**Kick-off: bag-packing robot**

Small food packers still put bags into cartons by hand and have no room for a large palletizer. We will offer them a light four-axis palletizing arm on its own table, with a vacuum head. Plan for 200 a year at a factory cost of no more than 14,000 dollars each.

**Work**
- Payload at the tool flange is 10 kg, gripper included. Bags are thin film, up to 6 kg and 400 × 300 mm.
- Reach is 1,500 mm from the slew axis to the tool axis. Stations may lie up to 150° either side of the front.
- The suction face must work from 300 to 1,000 mm above the floor at 1.2 m from the slew axis, and stay level throughout.
- Rate is 8 bags a minute with stations 120° apart, two shifts a day.
- Repeatability is ±0.5 mm.

**Fit**
- The tool flange follows ISO 9409-1-50-4-M6, so that customers can fit other grippers.
- The head goes down between carton flaps. Its lowest 80 mm must stay within 200 × 130 mm.
- The feet must fit a 650 mm square of floor and may be anchored. Robot and table together stay under 200 kg, for a small floor crane.
- The cell's cabinet supplies 200 V AC servo drives for 3,350 W of motors in all, and 24 V DC. Air comes at 6 bar.

**Behaviour**
- If the power fails, the arm holds its position and the bag stays on while there is air.
- After two weeks switched off, it starts without being zeroed again.
- If an axis runs away at full speed with full payload, it must be stopped mechanically. Renewing cheap wear parts afterwards is acceptable.
- The hall is indoors and dusty, and machines are wiped down damp. A fitter must be able to change one damaged lead on site.

# The design

**What the heights ask for**

From the wrist pivot to the suction face I need about 310 mm for flange, posts and head. With that face at 1,000 mm, 1.2 m out, the pivot stands 1,312 mm above the floor. The shoulder sits 365 mm above its base and 160 mm ahead of the slew axis. Standing on the floor, the arm would have to span √(939² + 947²) = 1,334 mm, and two links of 620 give 1,240. On a 600 mm table the span is 1,001 mm, and 300 mm above the floor is still in range. So the table is 600 high, welded from 60 mm square tube, with laser-cut top and soles.

The shoulder stops 3° above level, where the lower arm reaches out 620 × cos 3° = 619 mm. With the tool axis 100 mm from the wrist pivot the reach would be 1 mm short, so the wrist holds it at 101: 160 + 619 + 620 + 101 = 1,500 mm. Equal links fold compactly.

**Keeping the head level**

A motor at the wrist pivot would need a fifth drive and two more leads through slew, shoulder and elbow, a cost that the 14,000 dollars should not have to bear. I use two passive parallelograms instead, joined by a rocker on the elbow axis. They stay level with the power off.

The rear crank is 205 mm long, the front one 180, and both rods are 620, like the links. A parallelogram loses its grip when crank and link line up. For the upper one that is with the forearm 30° above level, so the controller stops it at 14°. The rod's lever is then still 180 × sin 16° = 50 mm.

**Where the elbow motor sits**

A motor at the shoulder, working through a crank and push rod, would take 7.9 kg off the elbow. That is 7.9 × 9.81 × 0.62 = 48 N m at the shoulder. It would also add a crank bearing, a rod and two pivots. The shoulder can carry the 48 N m, so the motor rides on the forearm, coaxial with the elbow.

**Torque, axis by axis**

The payload alone asks 10 × 9.81 × 1.24 = 122 N m of the shoulder. With the arm's own weight I estimate:

| Axis | Holding | Speeding up | Drive, rated / peak |
|---|---|---|---|
| Slew | – | 570 N m | 490 / 1,225 N m |
| Shoulder | 377 | 700 | 412 / 1,029 |
| Elbow | 130 | 245 | 167 / 412 |
| Tool | – | under 10 | 24 / 69 |

Slew and shoulder share one 1.2 kW motor type; elbow and tool take 750 and 200 W. Cycloidal reducers with built-in main bearings carry the first three axes, so the lower arm can hang on one side of its shoulder reducer. The tool has a strain-wave unit of 50 to 1. At 3,000 rpm, 121 to 1 gives shoulder and elbow about 149°/s.

The shoulder has only 35 N m in hand at rest, which is 3 kg at the wrist. That rules out cast iron for the links beyond the shoulder.

**A slew axis with a hole in it**

A motor on the slew axis would block the cables, and leads looped outside would sweep the cell. So the motor stands beside the axis. A 26-tooth pinion drives a 94-tooth wheel on a hollow reducer of 32.54 to 1, which makes 117.6 in all. A steel tube with an acetal liner of 34 mm bore leads the cables through.

The teeth have 0.12 mm of play. At full reach that is 0.12 / 70.5 / 32.54 × 1,500 = 0.08 mm, so they need no grinding.

**Castings at 200 a year**

Dies for parts this large would not pay at 200 a year, and welded housings would need many set-ups. I choose sand castings with 1.2° of draft and 3 mm of stock on machined faces. Base and turntable are ductile iron, since their weight does not load the arm. Lower arm, forearm, rocker and wrist are A356-T6 with walls from about 6 mm.

Each cycloidal carrier is centred by a spigot and clocked by one dowel in a radial slot, so the casting needs no tight distance between the two. Friction carries the torque. At the shoulder, with an assumed 45 kN per M12 screw, 6 × 45 × 0.15 × 48 = 1,944 N m against a peak of 1,029.

**Rods and pivots**

The rear rod is S355 plate, 30 × 20 mm, cranked 35 mm to clear the shoulder. It takes the forearm's crash, so it runs on spherical plain bearings. The upper rod is a 20 mm tube with welded eyes on pairs of ball bearings. Rocker and wrist turn on taper rollers, preloaded by spacers ground to length. Pins are turned from 42CrMo4, caps from aluminium.

**Stopping a runaway**

Every limit has a polyurethane buffer just beyond it. On the slew, 40 mm blocks at the point of contact would cost about 15° each way and leave the controller barely ±150°. Instead a steel dog hangs on a 16 mm shoulder screw between two blocks in the turntable, and its bare nose meets one rib on the base at ±167°. I estimate 205 J and 15 kN there, and 28 kN on the lower arm's tail. Peg buffers stop the forearm against the lower arm and the rocker.

On the tool axis the brake alone could let a runaway tear the head's hose. So a lug, milled in one piece with the tool flange, rises beside the wrist's neck and meets a buffer there at ±155°; the controller holds the axis to ±153°. The buffer sits like a boot on a knob of the casting, under one screw. With 10 kg spread like a bag, and with its drive, I put the axis at 0.33 kg m². At full speed that is ½ × 0.33 × 6.28² = 6.5 J, and the motor's 24 N m adds 2 J. Stopped within 5 mm, half the buffer's thickness, this makes 1.7 kN on average and about 3.4 kN at the peak.

**Holding a film bag**

An ejector in the head needs only an air hose. The window of 138 × 88 mm gives 0.012 m² × 50 kPa = 600 N, against an estimated 330 N for 7 kg in the fastest swing. A grid with 7 mm holes bears the film, and felt behind it stops dust. The valve is normally open, so a power cut leaves the suction on.

**Leads that can be changed**

Torsion cables lie loose for at least 0.46 m at the slew: 165° / 0.46 m = 359° a metre, right at their limit of 360. In a runaway the arm runs on to 179°, which is 389° a metre: the loose length must grow to 0.5 m, or the cable's maker must allow that twist. Each motor lead is drawn in from its motor down to the base. It ends in an insert 14 mm across that passes the liner and the glands' M32 holes, so one lead can be changed alone. Two lithium cells under the base's hatch keep the encoders' turns.

**Order of assembly**

The turntable, slew reducer and base are joined first and bolted to the table. Next come the slew motor, shoulder drive, lower arm, forearm with its drive, and wrist. Bracket and rods follow, then the rocker, whose two rod pins go in from the cap side. Leads, covers, valve, gripper and grease come last. Each axis is zeroed with a 6 mm pin through reamed holes.

**Check against the memo**

- **Payload:** to be tested at full stretch. By estimate the shoulder holds 377 of its 412 N m. Heavier castings could use up the rest, so the links must be weighed and the sum redone first. A 6 kg bag leaves 4 kg for the gripper, which by its drawn volume weighs under 3 kg.
- **Reach:** met, 1,500 mm with the shoulder at its limit, 3° above level.
- **Slew:** met, ±165° for the ±150° asked.
- **Working heights:** met at 1.2 m. For 300 and 1,000 mm the arm spans 1,003 and 1,001 of its 1,240 mm, with the shoulder at 74° and 33° of 86° and the elbow at 38° of 110°.
- **Level face:** met by geometry; bearing play to be tested.
- **8 bags a minute:** to be tested. With assumed ramps of 0.4 s, two 120° swings take 2 × (120 / 148 + 0.4) = 2.4 of 7.5 s.
- **Two shifts:** to be tested, the slew cables first.
- **Repeatability:** to be tested.
- **Flange:** met for screws, dowel and 31.5 mm recess. Its rim is turned to the standard's 63 mm over the first 6 mm, as a gripper that centres on the rim would not go over the 84 mm behind it. The counterbores of the flange's own screws reach 57 + 8 = 65 mm and notch that rim in eight places, so the fit has to be tested.
- **Head:** met, 170 × 114 mm over its lowest 80, within 200 × 130.
- **Feet:** met, 552 mm square of the 650. Each sole must be anchored.
- **Mass:** estimated at 158 kg; heavier castings could bring it to about 171. To be weighed.
- **Supply:** met, 2 × 1,200 + 750 + 200 = 3,350 W at 200 V, just what is allowed, with 24 V and 6 bar.
- **Power failure:** a brake on every motor and the normally open valve provide for it; to be tested.
- **Two weeks off:** to be tested. One cell can give 2.6 Ah / 336 h = 7.7 mA.
- **Runaway:** to be tested on all four axes; buffer stiffness is my estimate. A runaway drive can give its peak of 69 N m, not just 24, on the tool axis. Its buffer must then take 6.5 + 6 = 12.5 J, which is about 5 kN at 5 mm, so it needs a harder grade before the test. The elbow buffers' sum must be redone with that drive's peak of 412 N m. On the tool axis the test must also show that the strain-wave unit survives, since the motor's own momentum passes through it.
- **Dust and wiping:** drives sealed, covers on sealant; to be tested.
- **Changing one lead:** to be tested. By their size the inserts pass the liner and the gland holes.
- **Cost:** not costed; the parts list must be priced against the 14,000 dollars before release. The passive linkage, the shared motor type, sand castings and unground gears serve it.

One risk lies in the mould: the lower arm's buffer peg and tail are thicker than the walls that feed them. Pores there could let a runaway arm break its stop, so the casting drawing must order an iron chill against the end of each, which isn't in the model yet. The first castings must be sectioned there, and the arm can't be released until they prove sound.

design.py (build123d, millimetres) builds the pieces and their assembly, and ends with product, the parts list, where each made piece names the folder of its shop programs. Its other words: bodies: what moves as one, the first standing still; joins: how the copies of a body hold; joints: a tree, each at 0 in the pose drawn; stops: copies that meet at the end of a range; loops: pins that close a linkage; couples: gears, screws, belts and cables; cables: drawn only; order: each copy with the way it comes from, and how far; show: about six seconds of the product at work; stands: false if it is held, hung or bolted down; mounted: what a wall, door or bench holds; yearly: how many are made in a year; spec: the ratings, loads, sizes and flows of such a product; drives: what moves each axis; tools: tool points with their payload; unit: two parts of one bought reducer or screw; tolerances: datums, sizes and fits that matter, by piece. Part 1 of 5:

FILE: design.py
"""Four-axis palletizing robot, 10 kg at 1500 reach, with its table and a vacuum head."""

import math
from bisect import bisect
from collections import namedtuple
from functools import cache
from itertools import accumulate

from build123d import *


def polar(r, angle, about=(0, 0)):
    return (about[0] + r * math.cos(math.radians(angle)), about[1] + r * math.sin(math.radians(angle)))


def circle_of(pcd, count, first=0, about=(0, 0)):
    return [polar(pcd / 2, first + 360 * k / count, about) for k in range(count)]


def corners(length, width, about=(0, 0)):
    return [(about[0] + i * length / 2, about[1] + j * width / 2) for i, j in ((1, 1), (-1, 1), (-1, -1), (1, -1))]


def swung(points, angle, about=(0, 0)):
    """These points turned about the origin, which then lies at `about`."""
    return [polar(y, angle + 90, polar(x, angle, about)) for x, y in points]


def facing(way, level):
    """The plane at that coordinate whose normal points that way."""
    normal = Vector(*(int(way[0] + "1") * (axis == way[1]) for axis in "XYZ"))
    return Plane(Vector(*(level * (axis == way[1]) for axis in "XYZ")), x_dir=(0, 1, 0) if way[1] == "X" else (1, 0, 0), z_dir=normal)


# A set of holes: the way their mouths face, the coordinate of the mouths, and the two other coordinates of each.
# kind: "clear", "tap" or "ream"; seat: diameter and depth of a counterbore; jig: reamed on the drill press, down to the drill's point.
Holes = namedtuple("Holes", "way level spots d depth kind through seat jig", defaults=("clear", True, None, False))

G18, G14 = 9.728, 13.157    # G1/8 and G1/4 pipe threads
PITCH = {3: 0.5, 4: 0.7, 5: 0.8, 6: 1, 8: 1.25, 10: 1.5, 12: 1.75, 14: 1, 32: 1.5, G18: 0.907, G14: 1.337}
CLEAR = {3: 3.4, 4: 4.5, 5: 5.5, 6: 6.6, 8: 9, 10: 11, 12: 13.5}
CORE = {3: 2.5, 4: 3.3, 5: 4.2, 6: 5, 8: 6.8, 10: 8.5, 12: 10.2, 32: 30.5, G18: 8.8, G14: 11.8}
HEAD = {3: 5.5, 4: 7, 5: 8.5, 6: 10, 8: 13, 10: 16, 12: 18}
RUN_OUT = 2                 # pitches drilled past a blind thread
DRILL_POINT, JIG_POINT = 140, 118
DRAFT = 1.2                 # of all sand castings
STOCK = 3                   # on their machined faces
LEAD_IN = 0.5
PLAY = 0.04                 # on the diameter of a spigot
SLIP = 0.02                 # on a shaft that slides into an H7 bore; the pilots of reducer, adapter and motor so keep the input gear within 0.03 of its axis
# The seats of the three cycloidal reducers are too wide for the boring head, and are honed to H7
CORD, GROOVE_W, GROOVE_D = 2, 2.8, 1.6      # O-rings and their grooves
SEAL_LEAD, SEAL_LEAD_ANGLE = 1.5, 30        # the mouth of a bore into which an O-ring is pushed: length and angle
PIN_ZONE, PILOT_ZONE = 0.02, 0.03       # position zones of a round dowel hole, and of a pilot that goes in with the dowel
ZERO_D = 6                  # a pair of reamed holes across each axis takes the pin by which its encoder is zeroed

# ---- Axes and links. Arm pieces lie in their XY plane; their z is the way out toward the rods' side.
TABLE_H = 600
SHOULDER = (160, 365)       # from the slew axis and the table top
LOWER_L, FORE_L = 620, 620
TOOL_X, TOOL_DROP = 101, 122
LEAN, DROOP = 1, 21         # lower arm from upright, forearm from level
REAR_CRANK = polar(205, 155)
FRONT_CRANK = polar(180, 30)
ELBOW = polar(LOWER_L, 90 - LEAN, SHOULDER)
WRIST = polar(FORE_L, -DROOP, ELBOW)
ANCHOR, REAR_PIN, FRONT_PIN, HORN_PIN = ((p[0] + c[0], p[1] + c[1]) for p, c in ((SHOULDER, REAR_CRANK), (ELBOW, REAR_CRANK), (ELBOW, FRONT_CRANK), (WRIST, FRONT_CRANK)))

# ---- Bought drives
Servo = namedtuple("Servo", "flange flange_t spigot pcd screw shaft shaft_l key end_screw length")
BIG = Servo(130, 12, 110, 145, 8, 22, 35, 6, 8, 160)
MID = Servo(80, 8, 70, 90, 6, 19, 30, 6, 6, 140)
SMALL = Servo(60, 7, 50, 70, 5, 14, 30, 5, 5, 112)
SPIGOT_H, SHAFT_STEP, KEY_L = 3, 7, 18      # the shaft's shoulder stands SHAFT_STEP out of the flange

Cycloid = namedtuple("Cycloid", "d pilot pcd count screw flange_from flange_to case_to carrier_d plate discs_to length gears_to out_pcd out_angles out_screw register bore crank_r sun_d")
PAIRS = [a + b for a in (60, 180, 300) for b in (-20, 20)]
SLEW_GEAR = Cycloid(222, 182, 208, 8, 8, 22, 40, 56, 146, 22, 42, 58, 66, 125, [20 + 40 * k for k in range(9)], 10, 70, 58, 51, 58)
SHOULDER_GEAR = Cycloid(190, 160, 175, 12, 8, 11, 31, 50, 122, 22, 40, 56, 64, 96, PAIRS, 12, 50, 24, 38, 19)
ELBOW_GEAR = Cycloid(145, 124, 135, 12, 6, 9, 27, 46, 92, 20, 36, 50, 57, 70, PAIRS, 10, 40, 19, 29, 15)
ECCENTRIC, REGISTER_H, DOWEL_D, DOWEL_L, GREASE_WAY = 1.2, 4, 8, 20, 8
SLOT_L, SLOT_W = DOWEL_D + 2, DOWEL_D + PLAY        # a spigot centres each carrier; its dowel only clocks it, in a slot that points at the spigot
SLEW_RATIO, ARM_RATIO, TOOL_RATIO = 32.54, 121, 50
WAVE_D, WAVE_PILOT, WAVE_PCD, WAVE_SEAT, WAVE_FLANGE, WAVE_TOP_D, WAVE_TOP = 93, 72, 82, 28, 35, 70, 40
WAVE_OUT_D, WAVE_OUT_PCD, WAVE_REGISTER, WAVE_MOTOR, WAVE_DOWEL = 66, 57, 20, 57, (17, 0)
BALL = (17, 30, 7)          # 6903
SPHERICAL_W, SPHERE_D = (14, 10), 25        # GE 17, of the same bore and outside: widths of its inner and outer ring
TAPER, CAGE_ROOM = (25, 47, 15), 3          # 32005; its cage wants this room, between a shaft of 30 at most and a bore of 40 at least
WHEEL_BEARING, SUN_BEARING = (55, 72, 9), (55, 68, 7)       # 6811 over the centre wheel; the slew reducer's own, under its input gear
HUB_SEAL, TUBE_SEAL = (30, 40, 4), (45, 55, 4)

# ---- Motor adapters, from the face that they are screwed to
Adapter = namedtuple("Adapter", "gear motor d flange_t hub_d height pcd screw plug_r")
SHOULDER_ADAPTER = Adapter(SHOULDER_GEAR, BIG, 196, 10, 164, 24, 180, 8, 73)
ELBOW_ADAPTER = Adapter(ELBOW_GEAR, MID, 152, 8, 124, 19, 138, 6, 50)
ADAPTER_SPIGOT, GROOVE_Z = 10, -7

# ---- The clamps that hold the leads of the elbow and tool motors ahead of their plugs; the elbow's bracket is measured from its motor's face
GRAB_L, GRAB_W, GRAB_H, GRAB_Z, GRAB_LEADS, GRAB_SCREWS = 34, 16, 16, 9, (-4, 4), (-12, 12)
ELBOW_GRAB, STAY_W, STAY_T, STAY_BEND, STAY_FOOT = (86, 33, 112), 26, 4, 4, [(42, 12), (42, -23), (60, -23)]
STAY_TAPS = Holes("+Z", ELBOW_ADAPTER.height, [(51, 4), (51, -14)], 5, 10, "tap", False)

# ---- End stops. They lie up to two degrees beyond the controller's limits. Their buffers are of polyurethane: 95 Shore A on the slew, 60 Shore D on the shoulder, 90 Shore A on the pegs and the tool.
SLEW_STOP, SHOULDER_STOPS = 167, (-30, 86.5)                # joint angles; the shoulder's forward stop is a pad on the cable room
ELBOW_STOPS, FOREARM_STOPS = (-16.5, 112), (-112.5, 16)     # the forearm against the lower arm, and against the level rocker
SLEW_BUFFER, SLEW_PRELOAD, ARM_BUFFER_T = (40, 32, 40), 1, 27
# The tool's buffer is a boot on a knob of the wrist's neck: height, width, depth round the knob, and cap. A lug of the tool flange meets it: its reach from the tool axis, its top above the flange's face, and its foot.
TOOL_STOP, TOOL_BUFFER, TOOL_LUG, TOOL_LUG_TOP, TOOL_LUG_FOOT = 155, (17, 34, 15, 6), (50, 66), 33, (60, 28)
# The slew's stop dog hangs on a shoulder screw in the turntable's front, between its two buffers; a rib on the base meets its nose.
DOG_T, DOG_Z, DOG_TOP, DOG_PAD, DOG_SWING = 25, 230, 244, (159, 157), 13
DOG_NOSE_X, DOG_NOSE_Z, DOG_HEAD_X, DOG_NECK_Z = (138, 157), (107, 138), (168, 184), (174, 208)
DOG_SCREW_D, DOG_SCREW_L, DOG_THREAD, DOG_PLAY = 16, 30, (12, 18), 0.5      # ISO 7379
BUFFER_D, BUFFER_BORE = 48, 23.5                            # a sleeve that is stretched over its peg
PEG_D, PEG_Z, PEG_R, ROCKER_PEG_ANGLE, ARM_PEG_ANGLE = 24, (47, 73), 90, 24, 194

# ---- Table
TOP_W, TOP_T, TUBE_W, TUBE_WALL, TUBE_R, LEG_PITCH = 450, 12, 60, 3, 5, 378
SOLE_W, SOLE_T, SOLE_SHIFT, ANCHOR_HOLE, LOW_RAIL_Z = 130, 10, 22, 14, 160
SERVICE_HOLE = 240          # under the base, for its screws, its harness and its drains
LEG_L, RAIL_L = TABLE_H - TOP_T - SOLE_T, LEG_PITCH - TUBE_W

# ---- Base, from the table top
BASE_R, BASE_H, BASE_WALL = 137, 135, 8
FOOT_PITCH, FOOT_W, FOOT_T, FOOT_OUT, GUSSET_T, GUSSET_H, SPOT_FACE = 260, 50, 18, 22, 9, 72, 26
BOX_X, BOX_W, BOX_H, BOX_FRAME = -220, 180, 104, 14
HATCH_X, HATCH_L, HATCH_W, HATCH_H, HATCH_MOUTH = -188, 56, 160, 127, (42, 124)
DECK_Z, SLEW_Z, DECK_PAD_R = 32, 46, 76     # under and upper face of the deck
PORT_W, PORT_H, PORT_Z = 140, 80, 52
RIB_X, RIB_TOP, SLEW_ZERO_R, SLEW_ZERO = (-161, -128), 132, 148, 60     # the slew's stop, between the wall and the hatch, and the angle at which the slew is pinned to it
OUTLET_AT, OUTLET_Z, OUTLET_Y, OUTLET_RIB = (8, 28), 39, 133, (20, 18)     # the slew's grease leaves under its reducer, by a way drilled in the deck
TUBE_D, TUBE_BORE, TUBE_FLANGE_D, TUBE_FLANGE_T, TUBE_TOP = TUBE_SEAL[0], 38, 74, 5, 145
LINER_BORE, LINER_GRIP, LINER_COLLAR = 34, 0.1, (44, 2)
PLATE_W, PLATE_H, PLATE_T, LID_T = 172, 98, 4, 3
SOCKET_AT, SOCKET_CUT, SOCKET_FLANGE, SOCKET_PITCH, AIR_AT, AIR_D = (14, 68), (86, 35), (113, 43), (103, 32), (-57, 58), 14      # size 16B
SOCKET_BACK, INSERT_D, INSERT_L, INSERT_SUNK, INSERT_FLAT = 14, 14, 16, 10, 6       # each lead ends in a slim insert of its own, which clips into the socket from behind
INSERT_SPOTS = [(32 - 8 * k, 7.5 if k % 2 else -7.5) for k in range(9)]
POWER_D, ENCODER_D = (9, 9, 7, 6), 5        # the motors' leads, from the slew out
LABEL_L, LABEL_H, LABEL_T = 76, 40, 0.8
BOARD_L, BOARD_W, BOARD_T, BOARD_PITCH, BOARD_GAP = 116, 38, 1.6, (22, 106), 8
CLAMP_X, CLAMP_L, CLAMP_W, CLAMP_H, CLAMP_SLOT, HARNESS_Z = -102, 20, 96, 30, (74, 9), 13       # the harness clamp under the deck
EARTH_X, EARTH_Z, EARTH_FACE, LUG_T = -137, 70, 14, 1

FOOT_HOLES = Holes("+Z", FOOT_T, corners(FOOT_PITCH, FOOT_PITCH), CLEAR[12], FOOT_T)
FOOT_DOWELS = Holes("-Z", 0, circle_of(312, 2, 45), DOWEL_D, 10, "ream", False)
DECK_HOLES = Holes("-Z", DECK_Z, [polar(SLEW_GEAR.out_pcd / 2, a) for a in SLEW_GEAR.out_angles], CLEAR[10], SLEW_Z - DECK_Z)
DECK_SLOT = Holes("+Z", SLEW_Z, [(SLEW_GEAR.out_pcd / 2, 0)], SLOT_W, SLEW_Z - DECK_Z)
DRAIN_HOLES = Holes("+Z", SLEW_Z - 2, circle_of(210, 4, 45), 6.6, SLEW_Z - DECK_Z - 4)       # they also hold the casting on the mill
TUBE_TAPS = Holes("-Z", DECK_Z, circle_of(59, 4, 45), 5, 10, "tap", False)
HATCH_TAPS = Holes("+Z", HATCH_H, corners(36, 142, (HATCH_X, 0)), 4, 9, "tap", False)
PORT_TAPS = Holes("-X", BOX_X, [(y, PORT_Z + z) for y in (-78, 78) for z in (-38, 0, 38)], 5, 10, "tap", False)
SOCKET_TAPS = Holes("-Z", 0, corners(*SOCKET_PITCH, SOCKET_AT), 4, PLATE_T, "tap")
AIR_HOLE = Holes("-Z", 0, [AIR_AT], AIR_D + 0.4, PLATE_T)
BASE_ZERO = Holes("+Z", RIB_TOP, [(-SLEW_ZERO_R, 0)], ZERO_D, 10, "ream", False)
SUMP_HOLE = Holes("+Z", SLEW_Z + REGISTER_H, [OUTLET_AT], 7, SLEW_Z + REGISTER_H + 2 - OUTLET_Z, through=False, jig=True)
OUTLET_WAY = Holes("+Y", OUTLET_Y, [(OUTLET_AT[0], OUTLET_Z)], CORE[G18], OUTLET_Y - OUTLET_AT[1] - 3, through=False)
OUTLET_TAP = Holes("+Y", OUTLET_Y, OUTLET_WAY.spots, G18, 10, "tap", False)
CLAMP_TAPS = Holes("-Z", DECK_Z + 2, [(CLAMP_X, y) for y in (-42, 42)], 5, SLEW_Z - DECK_Z - 4, "tap")
EARTH_TAP = Holes("-X", EARTH_X, [(0, EARTH_Z)], 5, 10, "tap")

# ---- Turntable, from the table top
DISC_R, DISC_Z, DISC_TOP, TURN_WALL = 135, 137, 149, 6
SKIRT_R, SKIRT_Z, CHAMBER_R, CHAMBER_Z, ROOF_Z = 112, SLEW_Z + SLEW_GEAR.flange_to, 103, 108, 131
MODULE, PINION_TEETH, WHEEL_TEETH, BACKLASH = 1.5, 26, 94, 0.06
MOTOR_Y, MOTOR_Z, PAD_W, PAD_Y, PINION_HOLE = MODULE * (PINION_TEETH + WHEEL_TEETH) / 2, 152, 170, (24.5, 158), 50
PAD_LEFT, PAD_CORNER = -91.5, 40
BLOCK_X, BLOCK_Y, FLOOR_Z, BLOCK_TOP, BRACKET_PAD_X = -180, 67, 158, 257, -126
DUCT_X, DUCT_Y, FAR_WALL, DUCT_LOW, DUCT_TOP, DUCT_STEP = (-90, 126), -135, 21, 246, 262, (-36, -18)
RING_R, RING_FRONT, RING_BACK = 102, 45, -24
PEDESTAL_X, PEDESTAL_BLEND = 164, 16
DOG_BOSS, DOG_BOSS_X, DOG_FACE = 28, 134, 40        # it takes the stop dog's screw
DOG_HOUSE, DOG_HOUSE_Y = [(108, DISC_Z), (182, DISC_Z), (182, 182), (158, 218), (148, 218), (108, 174)], 72     # its cheeks back the slew's buffers
DOG_POCKET, DOG_POCKET_Y = [(131, 126), (131, 178), (163, 210), (230, 210), (230, 126)], DOG_T / 2 + SLEW_BUFFER[2] - SLEW_PRELOAD
SHOULDER_PAD, EAR_W, STOP_OUT = (107, 129, 228, 269), 24, 70    # the shoulder's stops: forward, a pad; back, an ear on the ring
EAR_TOE, EAR_BUTTRESS = 2, 48       # degrees
LIFT_Z, LIFT_BOSS, LIFT_FACE = SHOULDER[1] + RING_R + 9, 34, 30                                 # for eye bolts DIN 580 M12
LIFT_RIB_W, LIFT_RIB_H = 24, 26             # under the block's roof, it feeds the rear eye bolt's boss from the bracket's wall
ARM_SEAT = 55               # the shoulder reducer's output face
CONDUIT_AT, BRANCH_AT, GLAND_PAD, GLAND_CORE = (-92, 238), (100, 205), 46, 25
COVER = [(-82, 164), (120, 164), (120, 256), (-16, 256), (-34, 240), (-82, 240)]
COVER_T, COVER_LAP = 2, 12
BRACKET_T, BRACKET_FOOT = 25, (-152, 211)
SHEAR_PIN, SHEAR_PIN_Z, SHEAR_PIN_HOLE, SHEAR_BOSS_R, BRACKET_WALL = (16, 35), (198, 252), 18, 19, 26     # two hardened dowels take the rear rod's moment off the bracket's screws
SHEAR_PIN_GRIP = 0.03       # tight in the casting; the bracket slides on
BRACKET = [(-180, 174), (-128, 174), (-128, 258), (-84, 316), (-48, 372), (-28, 412), (-8, 440), (-45, 460), (-88, 376), (-180, 266)]
SUN_TOP, SUN_FLANGE_D, SUN_PCD, SUN_BORE = 72, 84, 70, 48
WHEEL_W, WHEEL_SINK, WHEEL_SHOULDER, WHEEL_HUB_Z = 12, 2, 59, ROOF_Z - SLEW_Z - SUN_TOP
BEARING_FLOAT, BEARING_RELIEF, SEAL_Z, WAY_TOP = 0.5, 67, ROOF_Z + WHEEL_BEARING[2] + 1, TUBE_TOP + 4       # in the gear chamber's roof
PINION_W, PINION_L, PINION_HUB, DISC_D, DISC_T = 16, 31, 33, 30, 4
PINION_BORE, WHEEL_SEAT = BIG.shaft + 0.02, SUN_FLANGE_D + PLAY

SLEW_TAPS = Holes("-Z", SKIRT_Z, circle_of(SLEW_GEAR.pcd, SLEW_GEAR.count, 180 / SLEW_GEAR.count), 8, 14, "tap", False)
SLEW_MOTOR_TAPS = Holes("+Z", MOTOR_Z, circle_of(BIG.pcd, 4, 45, (0, MOTOR_Y)), 8, 15, "tap", False)
CLAMP_HOLES = Holes("+Z", DISC_TOP, [(-100, 74), (100, 74)], 6.6, DISC_TOP - DISC_Z)       # they hold the casting on the mill
GREASE_TAPS = Holes("+Z", MOTOR_Z, [(74, 62), (-74, 62)], 6, MOTOR_Z - ROOF_Z, "tap")       # inlet and vent
RING_TAPS = Holes("-Y", SHOULDER_GEAR.flange_to - ARM_SEAT, circle_of(SHOULDER_GEAR.pcd, SHOULDER_GEAR.count, 180 / SHOULDER_GEAR.count, SHOULDER), 8, 17, "tap", False)
RING_BACK_TAPS = Holes("+Y", -RING_BACK, circle_of(SHOULDER_ADAPTER.pcd, 6, 0, SHOULDER), 8, 17, "tap", False)
COVER_TAPS = Holes("-Y", DUCT_Y, [(-75, 171), (20, 171), (113, 171), (113, 249), (20, 249), (-75, 233)], 4, 8, "tap", False)
BRACKET_TAPS = Holes("-Y", -BLOCK_Y, [(BRACKET_FOOT[0] + x, BRACKET_FOOT[1] + z) for x in (-13.5, 13.5) for z in (-26, 0, 26)], 8, 16, "tap", False)
BRACKET_DOWELS = Holes("-Y", -BLOCK_Y, [(BRACKET_FOOT[0], z) for z in SHEAR_PIN_Z], SHEAR_PIN[0] - SHEAR_PIN_GRIP, SHEAR_PIN_HOLE, "ream", False)
BRACKET_HOLES = Holes("+Z", BLOCK_Y + BRACKET_T, BRACKET_TAPS.spots, CLEAR[8], BRACKET_T, seat=(14, 8.5))
BRACKET_SOCKETS = BRACKET_DOWELS._replace(way="-Z", level=BLOCK_Y, d=SHEAR_PIN[0] + SLIP)
WHEEL_HOLES = Holes("+Z", WHEEL_W - WHEEL_SINK, circle_of(SUN_PCD, 8), CLEAR[5], WHEEL_W - WHEEL_SINK, seat=(10, 5))
CONDUIT_TAP = Holes("+X", DUCT_X[1] + 2, [CONDUIT_AT], 32, 14, "tap")
BRANCH_TAP = Holes("+Y", -RING_BACK, [BRANCH_AT], 32, 14, "tap")
DOG_SEAT = Holes("+X", DOG_HEAD_X[0] - DOG_PLAY, [(0, DOG_Z)], DOG_SCREW_D, DOG_SCREW_L + DOG_HEAD_X[0] - DOG_HEAD_X[1] - 2 * DOG_PLAY)
DOG_TAP = Holes("+X", DOG_SEAT.level - DOG_SEAT.depth, DOG_SEAT.spots, DOG_THREAD[0], DOG_SEAT.level - DOG_SEAT.depth - DOG_BOSS_X, "tap")
PAD_ZERO = Holes("+Z", MOTOR_Z, [polar(SLEW_ZERO_R, 180 - SLEW_ZERO)], ZERO_D, MOTOR_Z - DISC_Z, "ream")
LIFT_TAPS = [Holes("+Z", level, [spot], 12, 22, "tap", False) for level, spot in ((LIFT_Z, (SHOULDER[0], -10)), (BLOCK_TOP - 2, (-140, 35)))]

# ---- Lower arm, from the shoulder axis
HUB_R, HEAD_R, WAIST_R, ARM_WALL, ARM_EDGE = 80, 59, 5000, 6, 8
ARM_BACK, ARM_PARTING, ARM_FACE = 75, 92, (135, 110)    # inner face; outer face at the shoulder and at the elbow
ELBOW_SEAT, HUB_FLOOR, HEAD_FLOOR = 48, 75, 68
HUB_POCKET_R, HEAD_POCKET_R, PEAR_R, PEAR_L, PEAR_FLOOR = 72, 48, 33, 76, 86
HUB_SEAT = (64, 128)        # the ring on which the hub screws bear
ARM_EXIT = (365, 0)
TAIL_X, TAIL_R, TAIL_Z, TAIL_WEB_Z = (-4.5, 42), (97, 128), (48, 70), 56      # the lug that carries the shoulder's buffers
TAIL_ROOT, TAIL_FAN, TAIL_GUSSET = 45, (-50, 62), [(77, 118), (104, 86), (124, TAIL_Z[1])]      # its gusset fans out into the hub: radius and height of its ridge
ARM_PEG = polar(PEG_R, ARM_PEG_ANGLE, (LOWER_L, 0))
HUB_HOLES = Holes("-Z", ARM_SEAT, [polar(SHOULDER_GEAR.out_pcd / 2, a) for a in SHOULDER_GEAR.out_angles], CLEAR[12], HUB_FLOOR - ARM_SEAT)
HEAD_HOLES = Holes("-Z", ELBOW_SEAT, [polar(ELBOW_GEAR.out_pcd / 2, a, (LOWER_L, 0)) for a in ELBOW_GEAR.out_angles], CLEAR[10], HEAD_FLOOR - ELBOW_SEAT)
HUB_SLOT = Holes("-Z", ARM_SEAT, [(SHOULDER_GEAR.out_pcd / 2, 0)], SLOT_W, 12, through=False)
HEAD_SLOT = HUB_SLOT._replace(level=ELBOW_SEAT, spots=[(LOWER_L + ELBOW_GEAR.out_pcd / 2, 0)])
HUB_GREASE_TAP = Holes("+Z", HUB_FLOOR + STOCK, [(0, 0)], 6, HUB_FLOOR + STOCK + REGISTER_H - ARM_SEAT, "tap")
STUB_HOLE = Holes("+Z", HEAD_FLOOR, [(LOWER_L, 0)], 20, HEAD_FLOOR - ELBOW_SEAT + REGISTER_H, "ream")
HEAD_GREASE_WAY = Holes("-Y", 2 - HEAD_R, [(LOWER_L - 6, 56)], CORE[6], HEAD_R - 7)        # the elbow's outlet, from the room behind the stub shaft
HEAD_GREASE_TAP = HEAD_GREASE_WAY._replace(d=6, depth=11, kind="tap", through=False)
HOLDER_HOLE = Holes("-Z", ARM_BACK, [(125, 0)], CLEAR[5], ARM_WALL)      # for the conduit's holder
ARM_EXIT_TAP = Holes("-Z", ARM_BACK - 4, [ARM_EXIT], 32, 4 + ARM_WALL, "tap")
ARM_EARTH_TAP = Holes("+Z", HUB_FLOOR, [polar(SHOULDER_GEAR.out_pcd / 2, 120)], 5, 11, "tap", False)
TAIL_TAPS = [Holes(way + "X", level, [(15 - TAIL_R[1], sum(TAIL_Z) / 2)], 5, 12, "tap", False) for way, level in zip("-+", TAIL_X)]
TAIL_ZERO = Holes("-Z", TAIL_Z[0], [(sum(TAIL_X) / 2, 7 - TAIL_R[1])], ZERO_D, 10, "ream", False, jig=True)
RING_ZERO = Holes("-Y", -RING_FRONT, swung(TAIL_ZERO.spots, 90, SHOULDER), ZERO_D, RING_FRONT, "ream")       # the lower arm upright
PEG_ZERO = Holes("-Z", PEG_Z[0], [ARM_PEG], ZERO_D, 12, "ream", False, jig=True)

# ---- Forearm, from the elbow axis. Rows: x, lower and upper edge, far and near face, fullness, parting
BARREL_R, BARREL_Z, FORE_WALL = 80, (-24, 42), 6
FORE_ROWS = [(20, -70, 73, -19, 36, 4.5, 0), (70, -59, 72, -21, 36, 4.5, 0), (130, -42, 66, -24, 35, 4.5, 0), (200, -30, 58, -26, 33, 4.5, 0),
             (300, -23, 49, -26, 30, 4.2, 0), (420, -26, 39, -26, 28, 4, 0), (540, -32, 30, -25, 27, 4, 0), (FORE_L, -31, 29, -23, 26, 4, 0)]
FORE_ROOM, BARREL_CORE = (88, 578), 112
TIP_R, TIP_Z = 35, (-27, 31)
FORE_PADS, FORE_PAD_W = [(462, 490, -33, -22), (555, 583, 23, 34)], 16      # a small raised pad under the arm, and one on top behind its tip
FORE_PORTS, FORE_PORT_Z = [(140, 11), (340, 11), (545, -1)], -30
BARREL_TAPS = Holes("+Z", ELBOW_SEAT - ELBOW_GEAR.flange_to, circle_of(ELBOW_GEAR.pcd, ELBOW_GEAR.count, 180 / ELBOW_GEAR.count), 6, 14, "tap", False)
BARREL_BACK_TAPS = Holes("-Z", BARREL_Z[0], circle_of(ELBOW_ADAPTER.pcd, 6), 6, 14, "tap", False)
BARREL_CLAMP_HOLES = Holes("-Z", BARREL_Z[0], BARREL_BACK_TAPS.spots, CORE[6], BARREL_TAPS.level - BARREL_Z[0])      # they hold the casting on the router
FORE_PORT_TAPS = Holes("-Z", FORE_PORT_Z, FORE_PORTS, 32, 18, "tap")
FORE_LUG_R, FORE_LUG_TOP, FORE_ZERO_ANGLE = (77, 98), 71, ARM_PEG_ANGLE + 90        # zero: the arms square
FORE_ZERO = Holes("+Z", BARREL_Z[1], [polar(PEG_R, FORE_ZERO_ANGLE)], ZERO_D, BARREL_Z[1], "ream")

# ---- Pivots
EYE_R, EYE_L, EYE_LIP, EYE_GAP, EYE_CAP_T, EYE_PCD, EYE_THROAT = 21.5, 25, 2.5, 2, 4, 36, 26
REAR_LIP = EYE_LIP + (SPHERICAL_W[0] - SPHERICAL_W[1]) / 2      # in the rear rod's eyes
GUIDE_D, GUIDE_BORE, GUIDE_T, GUIDE_SPIGOT, GUIDE_GRIP = 34, 23, 1.8, 3, 0.2
PIN_PILOT, PIN_PILOT_L, PIN_COLLAR, PIN_BORE = 14, 5, 21, 10.5
HUB_CAP_D, HUB_CAP_T, HUB_PCD, CAP_REACH = 62, 4.5, 55, (7, 5)
HUB_CAP_SKIN, PIVOT_CAP_SKIN = 2, 3
SPACER_D, SPACER_PILOT, SPACER_END = 32, TAPER[1] - 0.4, CAGE_ROOM + 1      # between the cones; its middle centres it in the bore until the shaft comes
SPACER_BORE, SHAFT_LEAD = TAPER[0] + 0.2, 1
STUB_D, STUB_T, STUB_SPIGOT_L = 90, 11, 8
TIP_CUPS = (TIP_Z[0] + CAP_REACH[1], TIP_Z[1] - HUB_SEAL[2] - CAGE_ROOM)      # outer faces of the two taper bearings
TIP_TAPS = Holes("-Z", TIP_Z[0], circle_of(HUB_PCD, 4, 45, (FORE_L, 0)), 3, 8, "tap", False)

# ---- Rods and rocker
ROD_OUT, ROD_T, ROD_W, ROD_CRANK, ROD_KNEE = 114, 20, 30, 35, 72
UPPER_D, UPPER_WALL, UPPER_EYE_T, UPPER_SOCKET = 20, 3, 26, 14
ROCKER_EYE_Z, ROCKER_EYES = ROD_OUT + EYE_GAP, [(REAR_CRANK, REAR_LIP), (FRONT_CRANK, EYE_LIP)]
ROCKER_Z, ROCKER_HUB_R, ROCKER_HUB_Z, ROCKER_WEB = (120, 140), 33, (94, 167), 8
HUB_CUPS = (ROCKER_HUB_Z[0] + HUB_SEAL[2] + CAGE_ROOM, ROCKER_HUB_Z[1] - CAP_REACH[0])
ROCKER_WAIST = ((-10, 83), (-100, 21), (85, 31))    # the top edge and the two lower edges pass here
ROCKER_WEDGE = [(60, 24), (124, 35), (116, 66), (60, 60)]
ROCKER_SWELL, SWELL_H, SWELL_SLOPE = [(-50, 1), (2, -33), (106, 29), (106, 78), (-50, 72)], 7, 60       # the outer face swells gently toward the hub
ROCKER_RIB, ROCKER_RIB_H = [(14, -24), (104, 29), (104, 72), (50, 72), (-16, 22)], 6        # on the inner face, from the hub to the peg's post
ROCKER_PEG, ROCKER_POST_R, EYE_NECK_R = polar(PEG_R, ROCKER_PEG_ANGLE), 20, 17.5
ROCKER_EYE_TAPS = Holes("+Z", ROCKER_EYE_Z + EYE_L, circle_of(EYE_PCD, 3, 90, REAR_CRANK) + circle_of(EYE_PCD, 3, 90, FRONT_CRANK), 3, 8, "tap", False)
ROCKER_HUB_TAPS = Holes("+Z", ROCKER_HUB_Z[1], circle_of(HUB_PCD, 4, 45), 3, 8, "tap", False)
BRACKET_EYE_TAPS = Holes("-Z", BLOCK_Y, circle_of(EYE_PCD, 3, 90, ANCHOR), 3, 8, "tap", False)

# ---- Wrist, from its pivot. Rows: height, rear and front end, half width, rear and front corner radius
NECK_R, NECK_Y, RIM_Y, BOWL_R, FORK, FORK_X, EAR_R, EAR_Z = 48, -105, -2, 49, 35, 41, 29, 61
BOWL_ROWS = [(-86, 56, 144, 44, 41, 41), (-72, 42, 153, 52, 42, 48), (-58, 24, 158, 56, 34, 50), (-44, 8, 161, 58, 24, 50), (-30, -2, 163, 58, 15, 50), (-16, -7, 164, 58, 10, 50), (RIM_Y, -9, 164, 58, 8, 50)]
HORN_Z = ROD_OUT - UPPER_EYE_T - EYE_GAP - EYE_L
HORN = [(52, -22), (143, 104), (176, 82), (164, 30), (149, -20), (122, -64), (72, -64)]
HORN_SWEEP = [(-70, 38), (-34, 63), (10, 77), (64, 84), (120, 85)]      # its outer face: height and way out
HORN_BACK = [(125, HORN_Z + 1.5), (66, HORN_Z + 1.5), (RIM_Y, 47)]
WAVE_Y = -94                # the tool reducer's output face
VALVE_PAD_X, VALVE_SIDE = 166, -10
WRIST_GRAB, WRIST_GRAB_Z = (53, -16), -60       # the pad of the tool motor's lead clamp
KNOB_R, KNOB_W, KNOB_Y, KNOB_TOP = TOOL_LUG[1], 14, -96, -87        # it carries the tool's stop buffer
WAVE_TAPS = Holes("+Y", WAVE_Y + WAVE_SEAT, circle_of(WAVE_PCD, 6, 30, (TOOL_X, 0)), 5, 13, "tap", False)
HORN_TAPS = Holes("-Z", HORN_Z, circle_of(EYE_PCD, 3, 90, FRONT_CRANK), 3, 8, "tap", False)
VALVE_PAD_TAPS = Holes("+X", VALVE_PAD_X, [(-17, VALVE_SIDE + z) for z in (-11, 11)], 5, 13, "tap", False)
WRIST_GRAB_TAPS = Holes("-Z", WRIST_GRAB_Z, [(WRIST_GRAB[0] + x, WRIST_GRAB[1]) for x in GRAB_SCREWS], 4, 11, "tap", False)
BOWL_DRAIN = Holes("-Z", -58, [(TOOL_X, WAVE_TAPS.level + 4)], 6, 11)
NECK_ZERO = Holes("-Z", -NECK_R, [(TOOL_X, NECK_Y + 5.5)], ZERO_D, NECK_R + 1 - WAVE_PILOT / 2, "ream")
KNOB_TAP = Holes("+X", TOOL_X + KNOB_R, [(KNOB_Y, 0)], 5, 11, "tap", False)
SHAFT_HEAD_D, SHAFT_HEAD_T = 52, 4
STAND_W, STAND_T, STAND_BEND, STAND_Y, STAND_TOP, STAND_SHELF = 56, 5, 7, -28, 142, 46
STAND_WING = (36, 20)       # its top is wider on the far side, so that the folded forearm passes the valve
VALVE = (66, 24, 34)        # body; the coil is at its front end
VALVE_X, VALVE_Z, VALVE_SCREWS = 174, -46, (16, 29)

# ---- Tool flange, ISO 9409-1-50-4-M6, and vacuum head, from the flange's face
FLANGE_D, FLANGE_T, FLANGE_H, FLANGE_SPIGOT = 84, 15, TOOL_DROP + WAVE_Y, 3
STOPPER_D, STOPPER_RING, STOPPER_TOP, STOPPER_GROOVE_Z = 12, 8.5, FLANGE_H + 11, FLANGE_H + 6      # it shuts the reducer's grease in
ISO_PCD, ISO_RIM, ISO_BORE, ISO_DEPTH, ISO_PIN = 50, 63, 31.5, 6, 6        # the rim is as high as the recess is deep; the flange screws' heads lie behind it
ISO_TAPS = Holes("-Z", 0, circle_of(ISO_PCD, 4, 45), 6, 11, "tap", False)
ISO_DOWEL = Holes("-Z", 0, [(ISO_PCD / 2, 0)], ISO_PIN, 8, "ream", False)
FLANGE_HOLES = Holes("-Z", 0, circle_of(WAVE_OUT_PCD, 8, 22.5), CLEAR[4], FLANGE_H, seat=(8, 10))
FLANGE_DOWEL = Holes("+Z", FLANGE_H, [WAVE_DOWEL], ISO_PIN, 8, "ream", False)
FLANGE_ZERO = Holes("+Y", WAVE_OUT_D / 2, [(0, TOOL_DROP + NECK_ZERO.spots[0][1])], ZERO_D, 8, "ream", False, jig=True)
GRIP_L, GRIP_W, GRIP_T, POST_D, POST_L, POST_PITCH, POST_FOOT = 112, 76, 12, 12, 64, (92, 42), (21, 4)
HEAD_L, HEAD_W, HEAD_H, END_T, END_BEVEL = 150, 114, 52, 8, 1.5
HEAD_TOP = -GRIP_T - POST_L
BELL_DEPTH, EJECTOR_D, EJECTOR_L, EJECTOR_Z, EJECTOR_GROOVE_Z, EJECTOR_RING = 27, 16, 112, -14, -9, 12.5
SKIRT_H, SKIRT_CORNER, LIP_T = 50, 22, 12
WINDOW, WINDOW_R, RIM_T, RIM_H = (138, 88), 11, 2, 6        # the skirt's rim backs the foam lip
SKIRT_WALL, SKIRT_FLOOR, SKIRT_BOSS_R = 4, 4, 4.5
GRID_T, GRID_PLAY, GRID_HOLE, GRID_PITCH, GRID_COUNT, GRID_SINK = 3, 0.3, 7, 10, (11, 7), 6.8       # flush with the rim, it bears the bag's film
FILTER, FILTER_T, FILTER_RECESS = (114, 78), 3, 2.6         # a pad between the grid and the skirt's floor
CLIP_AT, CLIP_W, CLIP_T, CLIP_REACH, SWITCH_LEAD = (15, -14), 10, 1, 8, 3       # the switch's lead is clipped to the head's side
BELL_Z = BELL_DEPTH - HEAD_H
POST_SPOTS, POST_TAP, VENT_D = corners(*POST_PITCH), 16, 5
END_TAPS = [Holes(way + "X", int(way + "1") * HEAD_L / 2, corners(HEAD_W - 18, HEAD_H - 18, (0, -HEAD_H / 2)), 4, 10, "tap", False) for way in "+-"]
LIGHTENING = Holes("+X", HEAD_L / 2, [(y, EJECTOR_Z) for y in (-36, 36)], 18, HEAD_L)
SUCTION_HOLES = Holes("-Z", BELL_Z, [(x, 0) for x in (-12, 14, 40)], 8, EJECTOR_Z - BELL_Z)
EXHAUST_TAP = Holes("+Z", 0, [(-50, 0)], G14, 15, "tap", False)
SWITCH_TAP = Holes("+Z", 0, [(16, -16)], 5, -BELL_Z, "tap")
INLET_TAP = Holes("+Z", END_T, [(0, EJECTOR_Z)], G18, END_T, "tap")
SKIRT_TAPS = Holes("+Z", SKIRT_H, corners(48, HEAD_W - 10), 4, 11, "tap", False)
SKIRT_HOLES = Holes("+Z", 0, SKIRT_TAPS.spots, CLEAR[4], HEAD_H)
FLOOR_HOLES = Holes("-Z", GRID_T + FILTER_RECESS - RIM_H, [(i * POST_PITCH[0] / 4, j * POST_PITCH[1] / 2) for j in (-1, 0, 1) for i in range(-2, 3)], 14,
                    SKIRT_FLOOR + RIM_H - GRID_T - FILTER_RECESS)       # the head's screws go in through the corner ones
GRID_TAPS = Holes("-Z", GRID_T - RIM_H, corners(126, 44), 3, SKIRT_FLOOR + RIM_H - GRID_T, "tap")
CLIP_TAP = Holes("-Y", -HEAD_W / 2, [CLIP_AT], 4, 8.5, "tap", False)


# ---------------------------------------------------------------- features
def mouths(holes, lift=0):
    """A place at the mouth of each hole, z pointing out of it."""
    face, k = facing(holes.way, holes.level), "XYZ".index(holes.way[1])
    return [Plane(Vector(*spot[:k], holes.level, *spot[k:]) + face.z_dir * lift, face.x_dir, face.z_dir).location for spot in holes.spots]


def full_depth(holes):
    """How deep the drill's full diameter goes."""
    return holes.depth + (0 if holes.through or holes.jig else {"tap": RUN_OUT * PITCH.get(holes.d, 0), "ream": 1, "clear": 0}[holes.kind])


def drill_size(holes):
    return {"tap": CORE.get(holes.d), "ream": round(holes.d - 0.2, 1), "clear": holes.d}[holes.kind]


@cache
def turned(*points):
    """The solid that these (radius, z) corners make about Z."""
    with BuildPart() as solid:
        with BuildSketch(Plane.XZ):
            with BuildLine():
                Polyline(*points, close=True)
            make_face()
        revolve(axis=Axis.Z)
    return solid.part


def drill(*sets):
    """Cuts these sets of holes into the piece that is being built."""
    for holes in sets:
        r, core, deep = holes.d / 2, drill_size(holes) / 2, full_depth(holes)
        mouth = [(holes.seat[0] / 2, 0), (holes.seat[0] / 2, -holes.seat[1]), (r, -holes.seat[1])] if holes.seat else [(r, 0)]
        step = [(core, -holes.depth), (core, -deep)] if deep > holes.depth else []
        tip = 0 if holes.through else (core if step else r) / math.tan(math.radians((JIG_POINT if holes.jig else DRILL_POINT) / 2))
        cutter = turned((0, 0), *mouth, (r, -holes.depth), *step, (0, -deep - tip))
        with Locations(*mouths(holes)):
            add(cutter, mode=Mode.SUBTRACT)


def bore(way, level, spot, *steps, lead=LEAD_IN):
    """Cuts a stepped bore with a lead-in; steps: (diameter, depth from the mouth), from the mouth in."""
    r = steps[0][0] / 2
    points, reached = [(0, 0), (r + lead, 0)] if lead else [(0, 0)], lead
    for d, depth in steps:
        points += [(d / 2, -reached), (d / 2, -depth)]
        reached = depth
    cutter = turned(*points, (0, -reached))
    with Locations(*mouths(Holes(way, level, [spot], 0, 0))):
        add(cutter, mode=Mode.SUBTRACT)


def seal_lead(way, level, spot, d):
    """Cuts the cone that squeezes an O-ring into this bore."""
    cutter = turned((0, 0), (d / 2 + SEAL_LEAD * math.tan(math.radians(SEAL_LEAD_ANGLE)), 0), (d / 2, -SEAL_LEAD), (0, -SEAL_LEAD))
    with Locations(*mouths(Holes(way, level, [spot], 0, 0))):
        add(cutter, mode=Mode.SUBTRACT)


def slot_face(width):
    with BuildSketch() as shape:
        SlotOverall(SLOT_L, width)
    return shape.sketch.face()


def dowel_slot(slot):
    """The room of a carrier's dowel: a slot along X, with a lead-in."""
    with BuildPart() as room:
        extrude(slot_face(slot.d), -slot.depth)
        extrude(Pos(Z=-LEAD_IN) * slot_face(slot.d), LEAD_IN, taper=-45)
    return mouths(slot)[0] * room.part


def skim(way, level, spot, d, keep=0, depth=STOCK + 7):
    """Faces a round pad down to its level; keep: the diameter of a spigot that is left standing."""
    r = (keep - PLAY) / 2
    inner = [(r, 0), (r, REGISTER_H - LEAD_IN), (r - LEAD_IN, REGISTER_H), (0, REGISTER_H)] if keep else [(0, 0)]
    cutter = turned(*inner, (0, depth), (d / 2, depth), (d / 2, 0))
    with Locations(*mouths(Holes(way, level, [spot], 0, 0))):
        add(cutter, mode=Mode.SUBTRACT)


def peg(spot):
    """Mills a cast boss down to the peg of a stop buffer."""
    (end, shoulder), r = PEG_Z, PEG_D / 2
    cutter = turned((0, end - 2 * STOCK), (PEG_D, end - 2 * STOCK), (PEG_D, shoulder), (r, shoulder), (r, end + LEAD_IN), (r - LEAD_IN, end), (0, end))
    with Locations(spot):
        add(cutter, mode=Mode.SUBTRACT)


def lean(height):
    return height * math.tan(math.radians(DRAFT))


def outline(points, radius=0):
    """A face with these corners, rounded."""
    turn = sum(a[0] * b[1] - b[0] * a[1] for a, b in zip(points, [*points[1:], points[0]]))
    with BuildSketch() as shape:
        Polygon(*points[::1 if turn > 0 else -1], align=None)
        if radius:
            fillet(shape.vertices(), radius)
    return shape.sketch.face()

def oblong(x0, x1, y0, y1, radius=0):
    return outline([(x0, y0), (x1, y0), (x1, y1), (x0, y1)], radius)


def drawn(face, plane, *lengths):
    """A body with draft: the face laid in the plane, drawn out by each length along its normal (or against it)."""
    with BuildPart() as solid:
        for length in lengths:
            half = Solid.extrude_taper(face, (0, 0, abs(length)), DRAFT)
            add(half if length > 0 else half.mirror(Plane.XY))
    return plane * solid.part


def boss(way, level, spot, r, length):
    """A round boss with draft, from that level outward."""
    return mouths(Holes(way, level, [spot], 0, 0))[0] * turned((0, 0), (r, 0), (r - lean(length), length), (0, length))


def at_level(part, axis, level):
    """The edges that lie in that plane."""
    return [e for e in part.edges() if all(abs(tuple(e @ t)["XYZ".index(axis)] - level) < 1e-3 for t in (0, 0.3, 0.7))]


def rims(part, *places):
    """The round edges about Z at these (diameter, z)."""
    return [e for e in part.edges().filter_by(GeomType.CIRCLE) if any(abs(2 * e.radius - d) < 1e-3 and (e.arc_center - Vector(0, 0, z)).length < 1e-3 for d, z in places)]


def stack(start, *steps, mode=Mode.ADD):
    """Adds (or cuts) a stepped round body about Z; steps: (diameter, z where it ends)."""
    points = [(0, start)]
    for d, end in steps:
        points += [(d / 2, points[-1][1]), (d / 2, end)]
    add(turned(*points, (0, points[-1][1])), mode=mode)


def hollow(start, *steps):
    stack(start, *steps, mode=Mode.SUBTRACT)


def ring(inner, outer, z0, z1, mode=Mode.ADD):
    add(turned((inner / 2, z0), (outer / 2, z0), (outer / 2, z1), (inner / 2, z1)), mode=mode)


def section(x, y0, y1, z0, z1, n, mid):
    """The outline across X at x, widest at height mid; n: 2 an ellipse, 6 nearly square. Both halves lean in by the draft."""
    y, half, edges = (y0 + y1) / 2, (y1 - y0) / 2, []
    for high in (z1 - mid, z0 - mid):
        slant = 1.5 * lean(abs(high))
        turns = [k * math.pi / 400 for k in range(401)]
        rise = [abs(math.sin(t)) ** (2 / n) if 0 < k < 400 else 0 for k, t in enumerate(turns)]
        fine = [Vector(x, y + (half - slant * r) * math.copysign(abs(math.cos(t)) ** (2 / n), math.cos(t)), mid + high * r) for t, r in zip(turns, rise)]
        run = [0, *accumulate((b - a).length for a, b in zip(fine, fine[1:]))]
        spots = [(bisect(run, s := run[-1] * k / 12) - 1, s) for k in range(1, 12)]
        points = [fine[0], *(fine[i] + (fine[i + 1] - fine[i]) * ((s - run[i]) / (run[i + 1] - run[i])) for i, s in spots), fine[-1]]
        ways = [Vector(0, -slant, way * high).normalized() * (run[-1] / 12) for way in (1, -1)]
        edges.append(Edge.make_spline(points, ways, parameters=list(range(13)), scale=False))
    return Wire(edges)


def row_at(rows, x):
    """The row at x, on curves that pass through the given rows and never overshoot them."""
    steps = [b[0] - a[0] for a, b in zip(rows, rows[1:])]
    rates = [[(v - u) / h for u, v in zip(a, b)] for a, b, h in zip(rows, rows[1:], steps)]
    slopes = [rates[0], *([2 * p * q / (p + q) if p * q > 0 else 0 for p, q in zip(a, b)] for a, b in zip(rates, rates[1:])), rates[-1]]
    k = min(bisect([r[0] for r in rows], x) - 1, len(steps) - 1)
    t, h = (x - rows[k][0]) / steps[k], steps[k]
    return [(1 + 2 * t) * (1 - t) ** 2 * a + t * (1 - t) ** 2 * h * p + t * t * (3 - 2 * t) * b + t * t * (t - 1) * h * q for a, b, p, q in zip(rows[k], rows[k + 1], slopes[k], slopes[k + 1])]


def flowing(rows, x0, x1, wall=0, count=16):
    """A smooth solid through the rows from x0 to x1; with a wall, the room inside it."""
    cuts = [row_at(rows, x0 + (x1 - x0) * k / (count - 1)) for k in range(count)]
    return Solid.make_loft([section(x, y0 + wall, y1 - wall, z0 + wall, z1 - wall, n, mid) for x, y0, y1, z0, z1, n, mid in cuts])


# ---------------------------------------------------------------- base
def stop_rib():
    """Its flanks lean, so that the stop dog lies flat on them when it is swung furthest."""
    touch, slope = swung([(DOG_NOSE_X[0], DOG_T / 2)], SLEW_STOP)[0][1], math.tan(math.radians(DOG_SWING))
    flank = [(touch - slope * (z - DOG_NOSE_Z[0]), z) for z in (BOX_H - 1, RIB_TOP)]
    with BuildPart() as rib:
        extrude(facing("+X", RIB_X[0]) * outline(flank + [(-y, z) for y, z in flank[::-1]]), RIB_X[1] - RIB_X[0])
    return rib.part


@cache
def base_body():
    """The base as cast, solid."""
    reach = FOOT_PITCH / math.sqrt(2) + FOOT_OUT
    with BuildPart() as foot:
        add(drawn(oblong(BASE_R - 30, reach, -FOOT_W / 2, FOOT_W / 2, 7), facing("+Z", -STOCK), FOOT_T + STOCK + 2))
        for y in (-FOOT_W / 2 + 2, FOOT_W / 2 - 2 - GUSSET_T):
            loft([Pos(Z=FOOT_T) * oblong(BASE_R - 20, reach - 16, y, y + GUSSET_T), Pos(Z=GUSSET_H) * oblong(BASE_R - 18, BASE_R - 7, y + 1.5, y + GUSSET_T - 1.5)], ruled=True)
    with BuildPart() as body:
        add(boss("+Z", -STOCK, (0, 0), BASE_R, BASE_H + 2 * STOCK))
        add(drawn(oblong(BOX_X - STOCK - lean(BOX_H), -80, -BOX_W / 2 - 2, BOX_W / 2 + 2, 6), facing("+Z", -STOCK), BOX_H + STOCK))
        fillet(body.edges(Select.NEW).filter_by_position(Axis.Z, 10, BOX_H + 1), 4)
        add(drawn(oblong(HATCH_X - HATCH_L / 2, HATCH_X + HATCH_L / 2, -HATCH_W / 2, HATCH_W / 2, 7), facing("+Z", BOX_H - 1), HATCH_H + STOCK + 1 - BOX_H))
        add(stop_rib())
        with PolarLocations(0, 4, 45):
            add(foot.part)
    return body.part


def port_mouth(inset=0):
    return oblong(inset - PORT_W / 2, PORT_W / 2 - inset, PORT_Z - PORT_H / 2 + inset, PORT_Z + PORT_H / 2 - inset, 9 - inset)


@cache
def base_room():
    """The well of the slew reducer, the cable way under the deck and the connector box."""
    r, side = BASE_R - BASE_WALL, BOX_W / 2 - BASE_WALL
    with BuildPart() as upper:
        add(boss("+Z", SLEW_Z - 2, (0, 0), r - 1, BASE_H + STOCK + 2 - SLEW_Z))
        fillet(at_level(upper.part, "Z", SLEW_Z - 2), 5)
        hollow(0, (2 * DECK_PAD_R, SLEW_Z + STOCK), (SLEW_GEAR.register + 2 * STOCK, SLEW_Z + REGISTER_H + STOCK))
    with BuildPart() as box:
        extrude(Pos(Z=-STOCK) * oblong(BOX_X + BOX_FRAME, -90, -side, side, 8), BOX_H - BASE_WALL + STOCK)
        stack(DECK_Z + 2, (2 * r + 2 * BASE_WALL - 2, BASE_H), mode=Mode.SUBTRACT)
    with BuildPart() as room:
        stack(-STOCK, (2 * r, DECK_Z + 2))
        fillet(at_level(room.part, "Z", DECK_Z + 2), 5)
        add(box.part)
        hollow(DECK_Z - STOCK, (2 * DECK_PAD_R, SLEW_Z))
        add(boss("-X", EARTH_X + 4, *EARTH_TAP.spots, EARTH_FACE / 2 + 2, 4 + STOCK), mode=Mode.SUBTRACT)
        extrude(facing("+X", BOX_X + 2) * port_mouth(STOCK), BOX_FRAME)
        extrude(Pos(HATCH_X, 0, BOX_H - 12) * oblong(-HATCH_MOUTH[0] / 2 + 0.5, HATCH_MOUTH[0] / 2, -HATCH_MOUTH[1] / 2, HATCH_MOUTH[1] / 2, 5), HATCH_H + STOCK + 12 - BOX_H)
        stack(DECK_Z - STOCK, (TUBE_D - 2 * STOCK, SLEW_Z + REGISTER_H + STOCK))
        add(upper.part)
        extrude(facing("-Y", BASE_R) * Pos(*OUTLET_WAY.spots[0]) * outline(corners(*OUTLET_RIB), 5), BASE_R + 2 - DECK_PAD_R, mode=Mode.SUBTRACT)
    return room.part


def make_base():
    with BuildPart() as base:
        add(base_body())
        add(base_room(), mode=Mode.SUBTRACT)
        split(bisect_by=Plane.XY)
        split(bisect_by=facing("-Z", BASE_H))
        split(bisect_by=facing("+X", BOX_X))
        extrude(Pos(HATCH_X, 0, HATCH_H) * oblong(-HATCH_L / 2 - 1, HATCH_L / 2 + 1, -HATCH_W / 2 - 1, HATCH_W / 2 + 1), BASE_H - HATCH_H, mode=Mode.SUBTRACT)
        extrude(facing("+X", BOX_X) * port_mouth(), BOX_FRAME + 1, mode=Mode.SUBTRACT)
        skim("+Z", SLEW_Z, (0, 0), 2 * DECK_PAD_R + 4, keep=SLEW_GEAR.register)
        skim("-Z", DECK_Z, (0, 0), 2 * DECK_PAD_R + 4)
        for spot in FOOT_HOLES.spots:
            skim("+Z", FOOT_T, spot, SPOT_FACE)
        skim("-X", EARTH_X, *EARTH_TAP.spots, EARTH_FACE + 6, depth=STOCK + 1)
        skim("+Y", OUTLET_Y, *OUTLET_WAY.spots, OUTLET_RIB[1])
        bore("-Z", DECK_Z, (0, 0), (TUBE_D, SLEW_Z + REGISTER_H - DECK_Z))
        add(dowel_slot(DECK_SLOT), mode=Mode.SUBTRACT)
        drill(FOOT_HOLES, FOOT_DOWELS, DRAIN_HOLES, DECK_HOLES, TUBE_TAPS, HATCH_TAPS, PORT_TAPS, BASE_ZERO, CLAMP_TAPS, EARTH_TAP, SUMP_HOLE, OUTLET_WAY, OUTLET_TAP)
    return base.part


# ---------------------------------------------------------------- turntable; Plane.XZ has its normal toward the rods' side
def pedestal(inset=0):
    """The side of the shoulder ring and of its foot."""
    r, x, floor = RING_R + 1 - inset, PEDESTAL_X - inset, FLOOR_Z + 1 + inset
    rear, front = polar(r, 160, SHOULDER), (x, SHOULDER[1] - math.sqrt(r * r - (x - SHOULDER[0]) ** 2))
    with BuildSketch() as side:
        with BuildLine():
            ThreePointArc(front, polar(r, 60, SHOULDER), rear)
            Polyline(rear, (inset - 4, floor), (x, floor), front)
        make_face()
        fillet(side.vertices().sort_by_distance(front)[0], PEDESTAL_BLEND + inset)
    return side.sketch.face()


def duct_side(inset=0):
    x0, x1, z0 = DUCT_X[0] + inset - 2, DUCT_X[1] - inset + 2, FLOOR_Z + inset - 3
    low, top = DUCT_LOW - inset + 3, DUCT_TOP - inset + 3
    return outline([(x0, z0), (x1, z0), (x1, top), (DUCT_STEP[1] + inset / 2, top), (DUCT_STEP[0] + inset / 2, low), (x0, low)], 9 - inset / 2)


def cover_mouth():
    return Face(outline(COVER).outer_wire().offset_2d(-COVER_LAP - 1, kind=Kind.INTERSECTION))


def dog_pocket():
    """A core of its own forms it."""
    with BuildPart() as pocket:
        add(drawn(outline(DOG_POCKET, 7), Plane.XZ, DOG_POCKET_Y, -DOG_POCKET_Y))
        fillet(at_level(pocket.part, "Y", DOG_POCKET_Y) + at_level(pocket.part, "Y", -DOG_POCKET_Y), 4)
    return pocket.part


def ring_ear(buttress=0):
    """The shoulder's rear stop, drawn against the buffer of the lower arm leaning back; buttress: how many degrees its heel reaches on round the ring."""
    x, r = TAIL_X[1] + ARM_BUFFER_T - lean(TAIL_Z[0]), TAIL_R[0] + 0.5
    heel, toe = polar(r, -math.degrees(math.acos(x / r)) - buttress), polar(r, EAR_TOE)
    heel, tip, back, toe, middle = swung([heel, (x, -TAIL_R[1] - 2), (x + EAR_W, -TAIL_R[1] - 2), toe, polar(r, -20)], 90 - LEAN - SHOULDER_STOPS[0], SHOULDER)
    with BuildSketch() as side:
        with BuildLine():
            Polyline(heel, tip, back, toe)
            ThreePointArc(toe, middle, heel)
        make_face()
        fillet(side.vertices(), 3)
    return side.sketch.face()


@cache
def turntable_body():
    """The turntable as cast, solid."""
    with BuildPart() as disc:
        stack(DISC_Z - 5, (2 * DISC_R, FLOOR_Z + 10))
        add(drawn(oblong(-DISC_R - 10, DISC_R + 10, DISC_Z, DISC_TOP), Plane.XZ, -DISC_R - 1) + drawn(oblong(-DISC_R - 10, DISC_R + 10, DISC_Z, FLOOR_Z + 6), Plane.XZ, DISC_R + 1, -FAR_WALL + 2), mode=Mode.INTERSECT)
    with BuildPart() as pad:
        add(drawn(oblong(-PAD_W / 2 - 2, PAD_W / 2 + 2, DISC_Z - 0.3, MOTOR_Z + STOCK + 2), Plane.XZ, -PAD_Y[1]))
        fillet([e for e in at_level(pad.part, "Y", PAD_Y[1]) if e.length < 30], 26)
    with BuildPart() as block:
        add(drawn(oblong(BLOCK_X, -70, FLOOR_Z + 2, BLOCK_TOP + 1, 7), Plane.XZ, BLOCK_Y - 2, 2 - BLOCK_Y))
        add(drawn(oblong(PAD_LEFT - 3, -50, FLOOR_Z - 8, BLOCK_TOP + 12), facing("-Y", BLOCK_Y + 3), BLOCK_Y + 3 - FAR_WALL), mode=Mode.SUBTRACT)
        fillet(at_level(block.part, "Y", BLOCK_Y - 2), 5)
        add(drawn(oblong(BLOCK_X + 2.5, BRACKET_PAD_X - 1, 174, 252, 4), facing("-Y", 3 - BLOCK_Y), 3 + STOCK))
        add(boss("-Y", BRACKET_WALL - BLOCK_Y, BRACKET_DOWELS.spots[1], SHEAR_BOSS_R, BRACKET_WALL + STOCK))
    with BuildPart() as cheek:
        add(drawn(oblong(-125, -80, FLOOR_Z + 2.5, 228, 6), facing("-Y", 10 - BLOCK_Y), 41))
        fillet(at_level(cheek.part, "Y", -31 - BLOCK_Y), 4)
    with BuildPart() as shoulder:
        add(drawn(pedestal(), Plane.XZ, RING_FRONT, -FAR_WALL))
        fillet(at_level(shoulder.part, "Y", -RING_FRONT), 3)
        add(boss("+Y", FAR_WALL, SHOULDER, RING_R - 2, -RING_BACK + STOCK - FAR_WALL))
    with BuildPart() as body:
        add(disc.part)
        stack(SKIRT_Z - STOCK, (2 * SKIRT_R, DISC_Z + 6))
        with Locations((0, MOTOR_Y)):
            stack(SKIRT_Z - STOCK, (PINION_HOLE + 2 * TURN_WALL, DISC_Z + 6))
        add(pad.part)
        add(drawn(duct_side(), Plane.XZ, -DUCT_Y + STOCK, -FAR_WALL))
        add(block.part)
        add(cheek.part)
        add(shoulder.part)
        add(drawn(outline(DOG_HOUSE, 4), Plane.XZ, DOG_HOUSE_Y, -DOG_HOUSE_Y))
        add(drawn(oblong(PEDESTAL_X - 8, DOG_SEAT.level + STOCK, DOG_Z - DOG_BOSS / 2, DOG_Z + DOG_BOSS / 2, 3), Plane.XZ, DOG_BOSS / 2, -DOG_BOSS / 2))
        add(drawn(ring_ear(), Plane.XZ, STOP_OUT))
        add(drawn(ring_ear(EAR_BUTTRESS), Plane.XZ, RING_FRONT))
        add(drawn(oblong(*SHOULDER_PAD, 4), Plane.XZ, STOP_OUT))
        add(drawn(Pos(*RING_ZERO.spots[0]) * oblong(-30, 8, -9, 9, 7), Plane.XZ, RING_FRONT))
        add(drawn(Pos(SHOULDER[0], LIFT_Z) * oblong(-LIFT_BOSS / 2, LIFT_BOSS / 2, -20, 2, 3), Plane.XZ, 28, -8))
        add(boss("+Y", FAR_WALL - 1, BRANCH_AT, GLAND_PAD / 2, -RING_BACK + STOCK + 1 - FAR_WALL))
        add(drawn(oblong(DUCT_X[1] - 8, CONDUIT_TAP.level + STOCK + 2.5, CONDUIT_AT[1] - GLAND_PAD / 2, CONDUIT_AT[1] + GLAND_PAD / 2, 4), Plane.XZ, GLAND_PAD / 2 - CONDUIT_AT[0]))
    return body.part
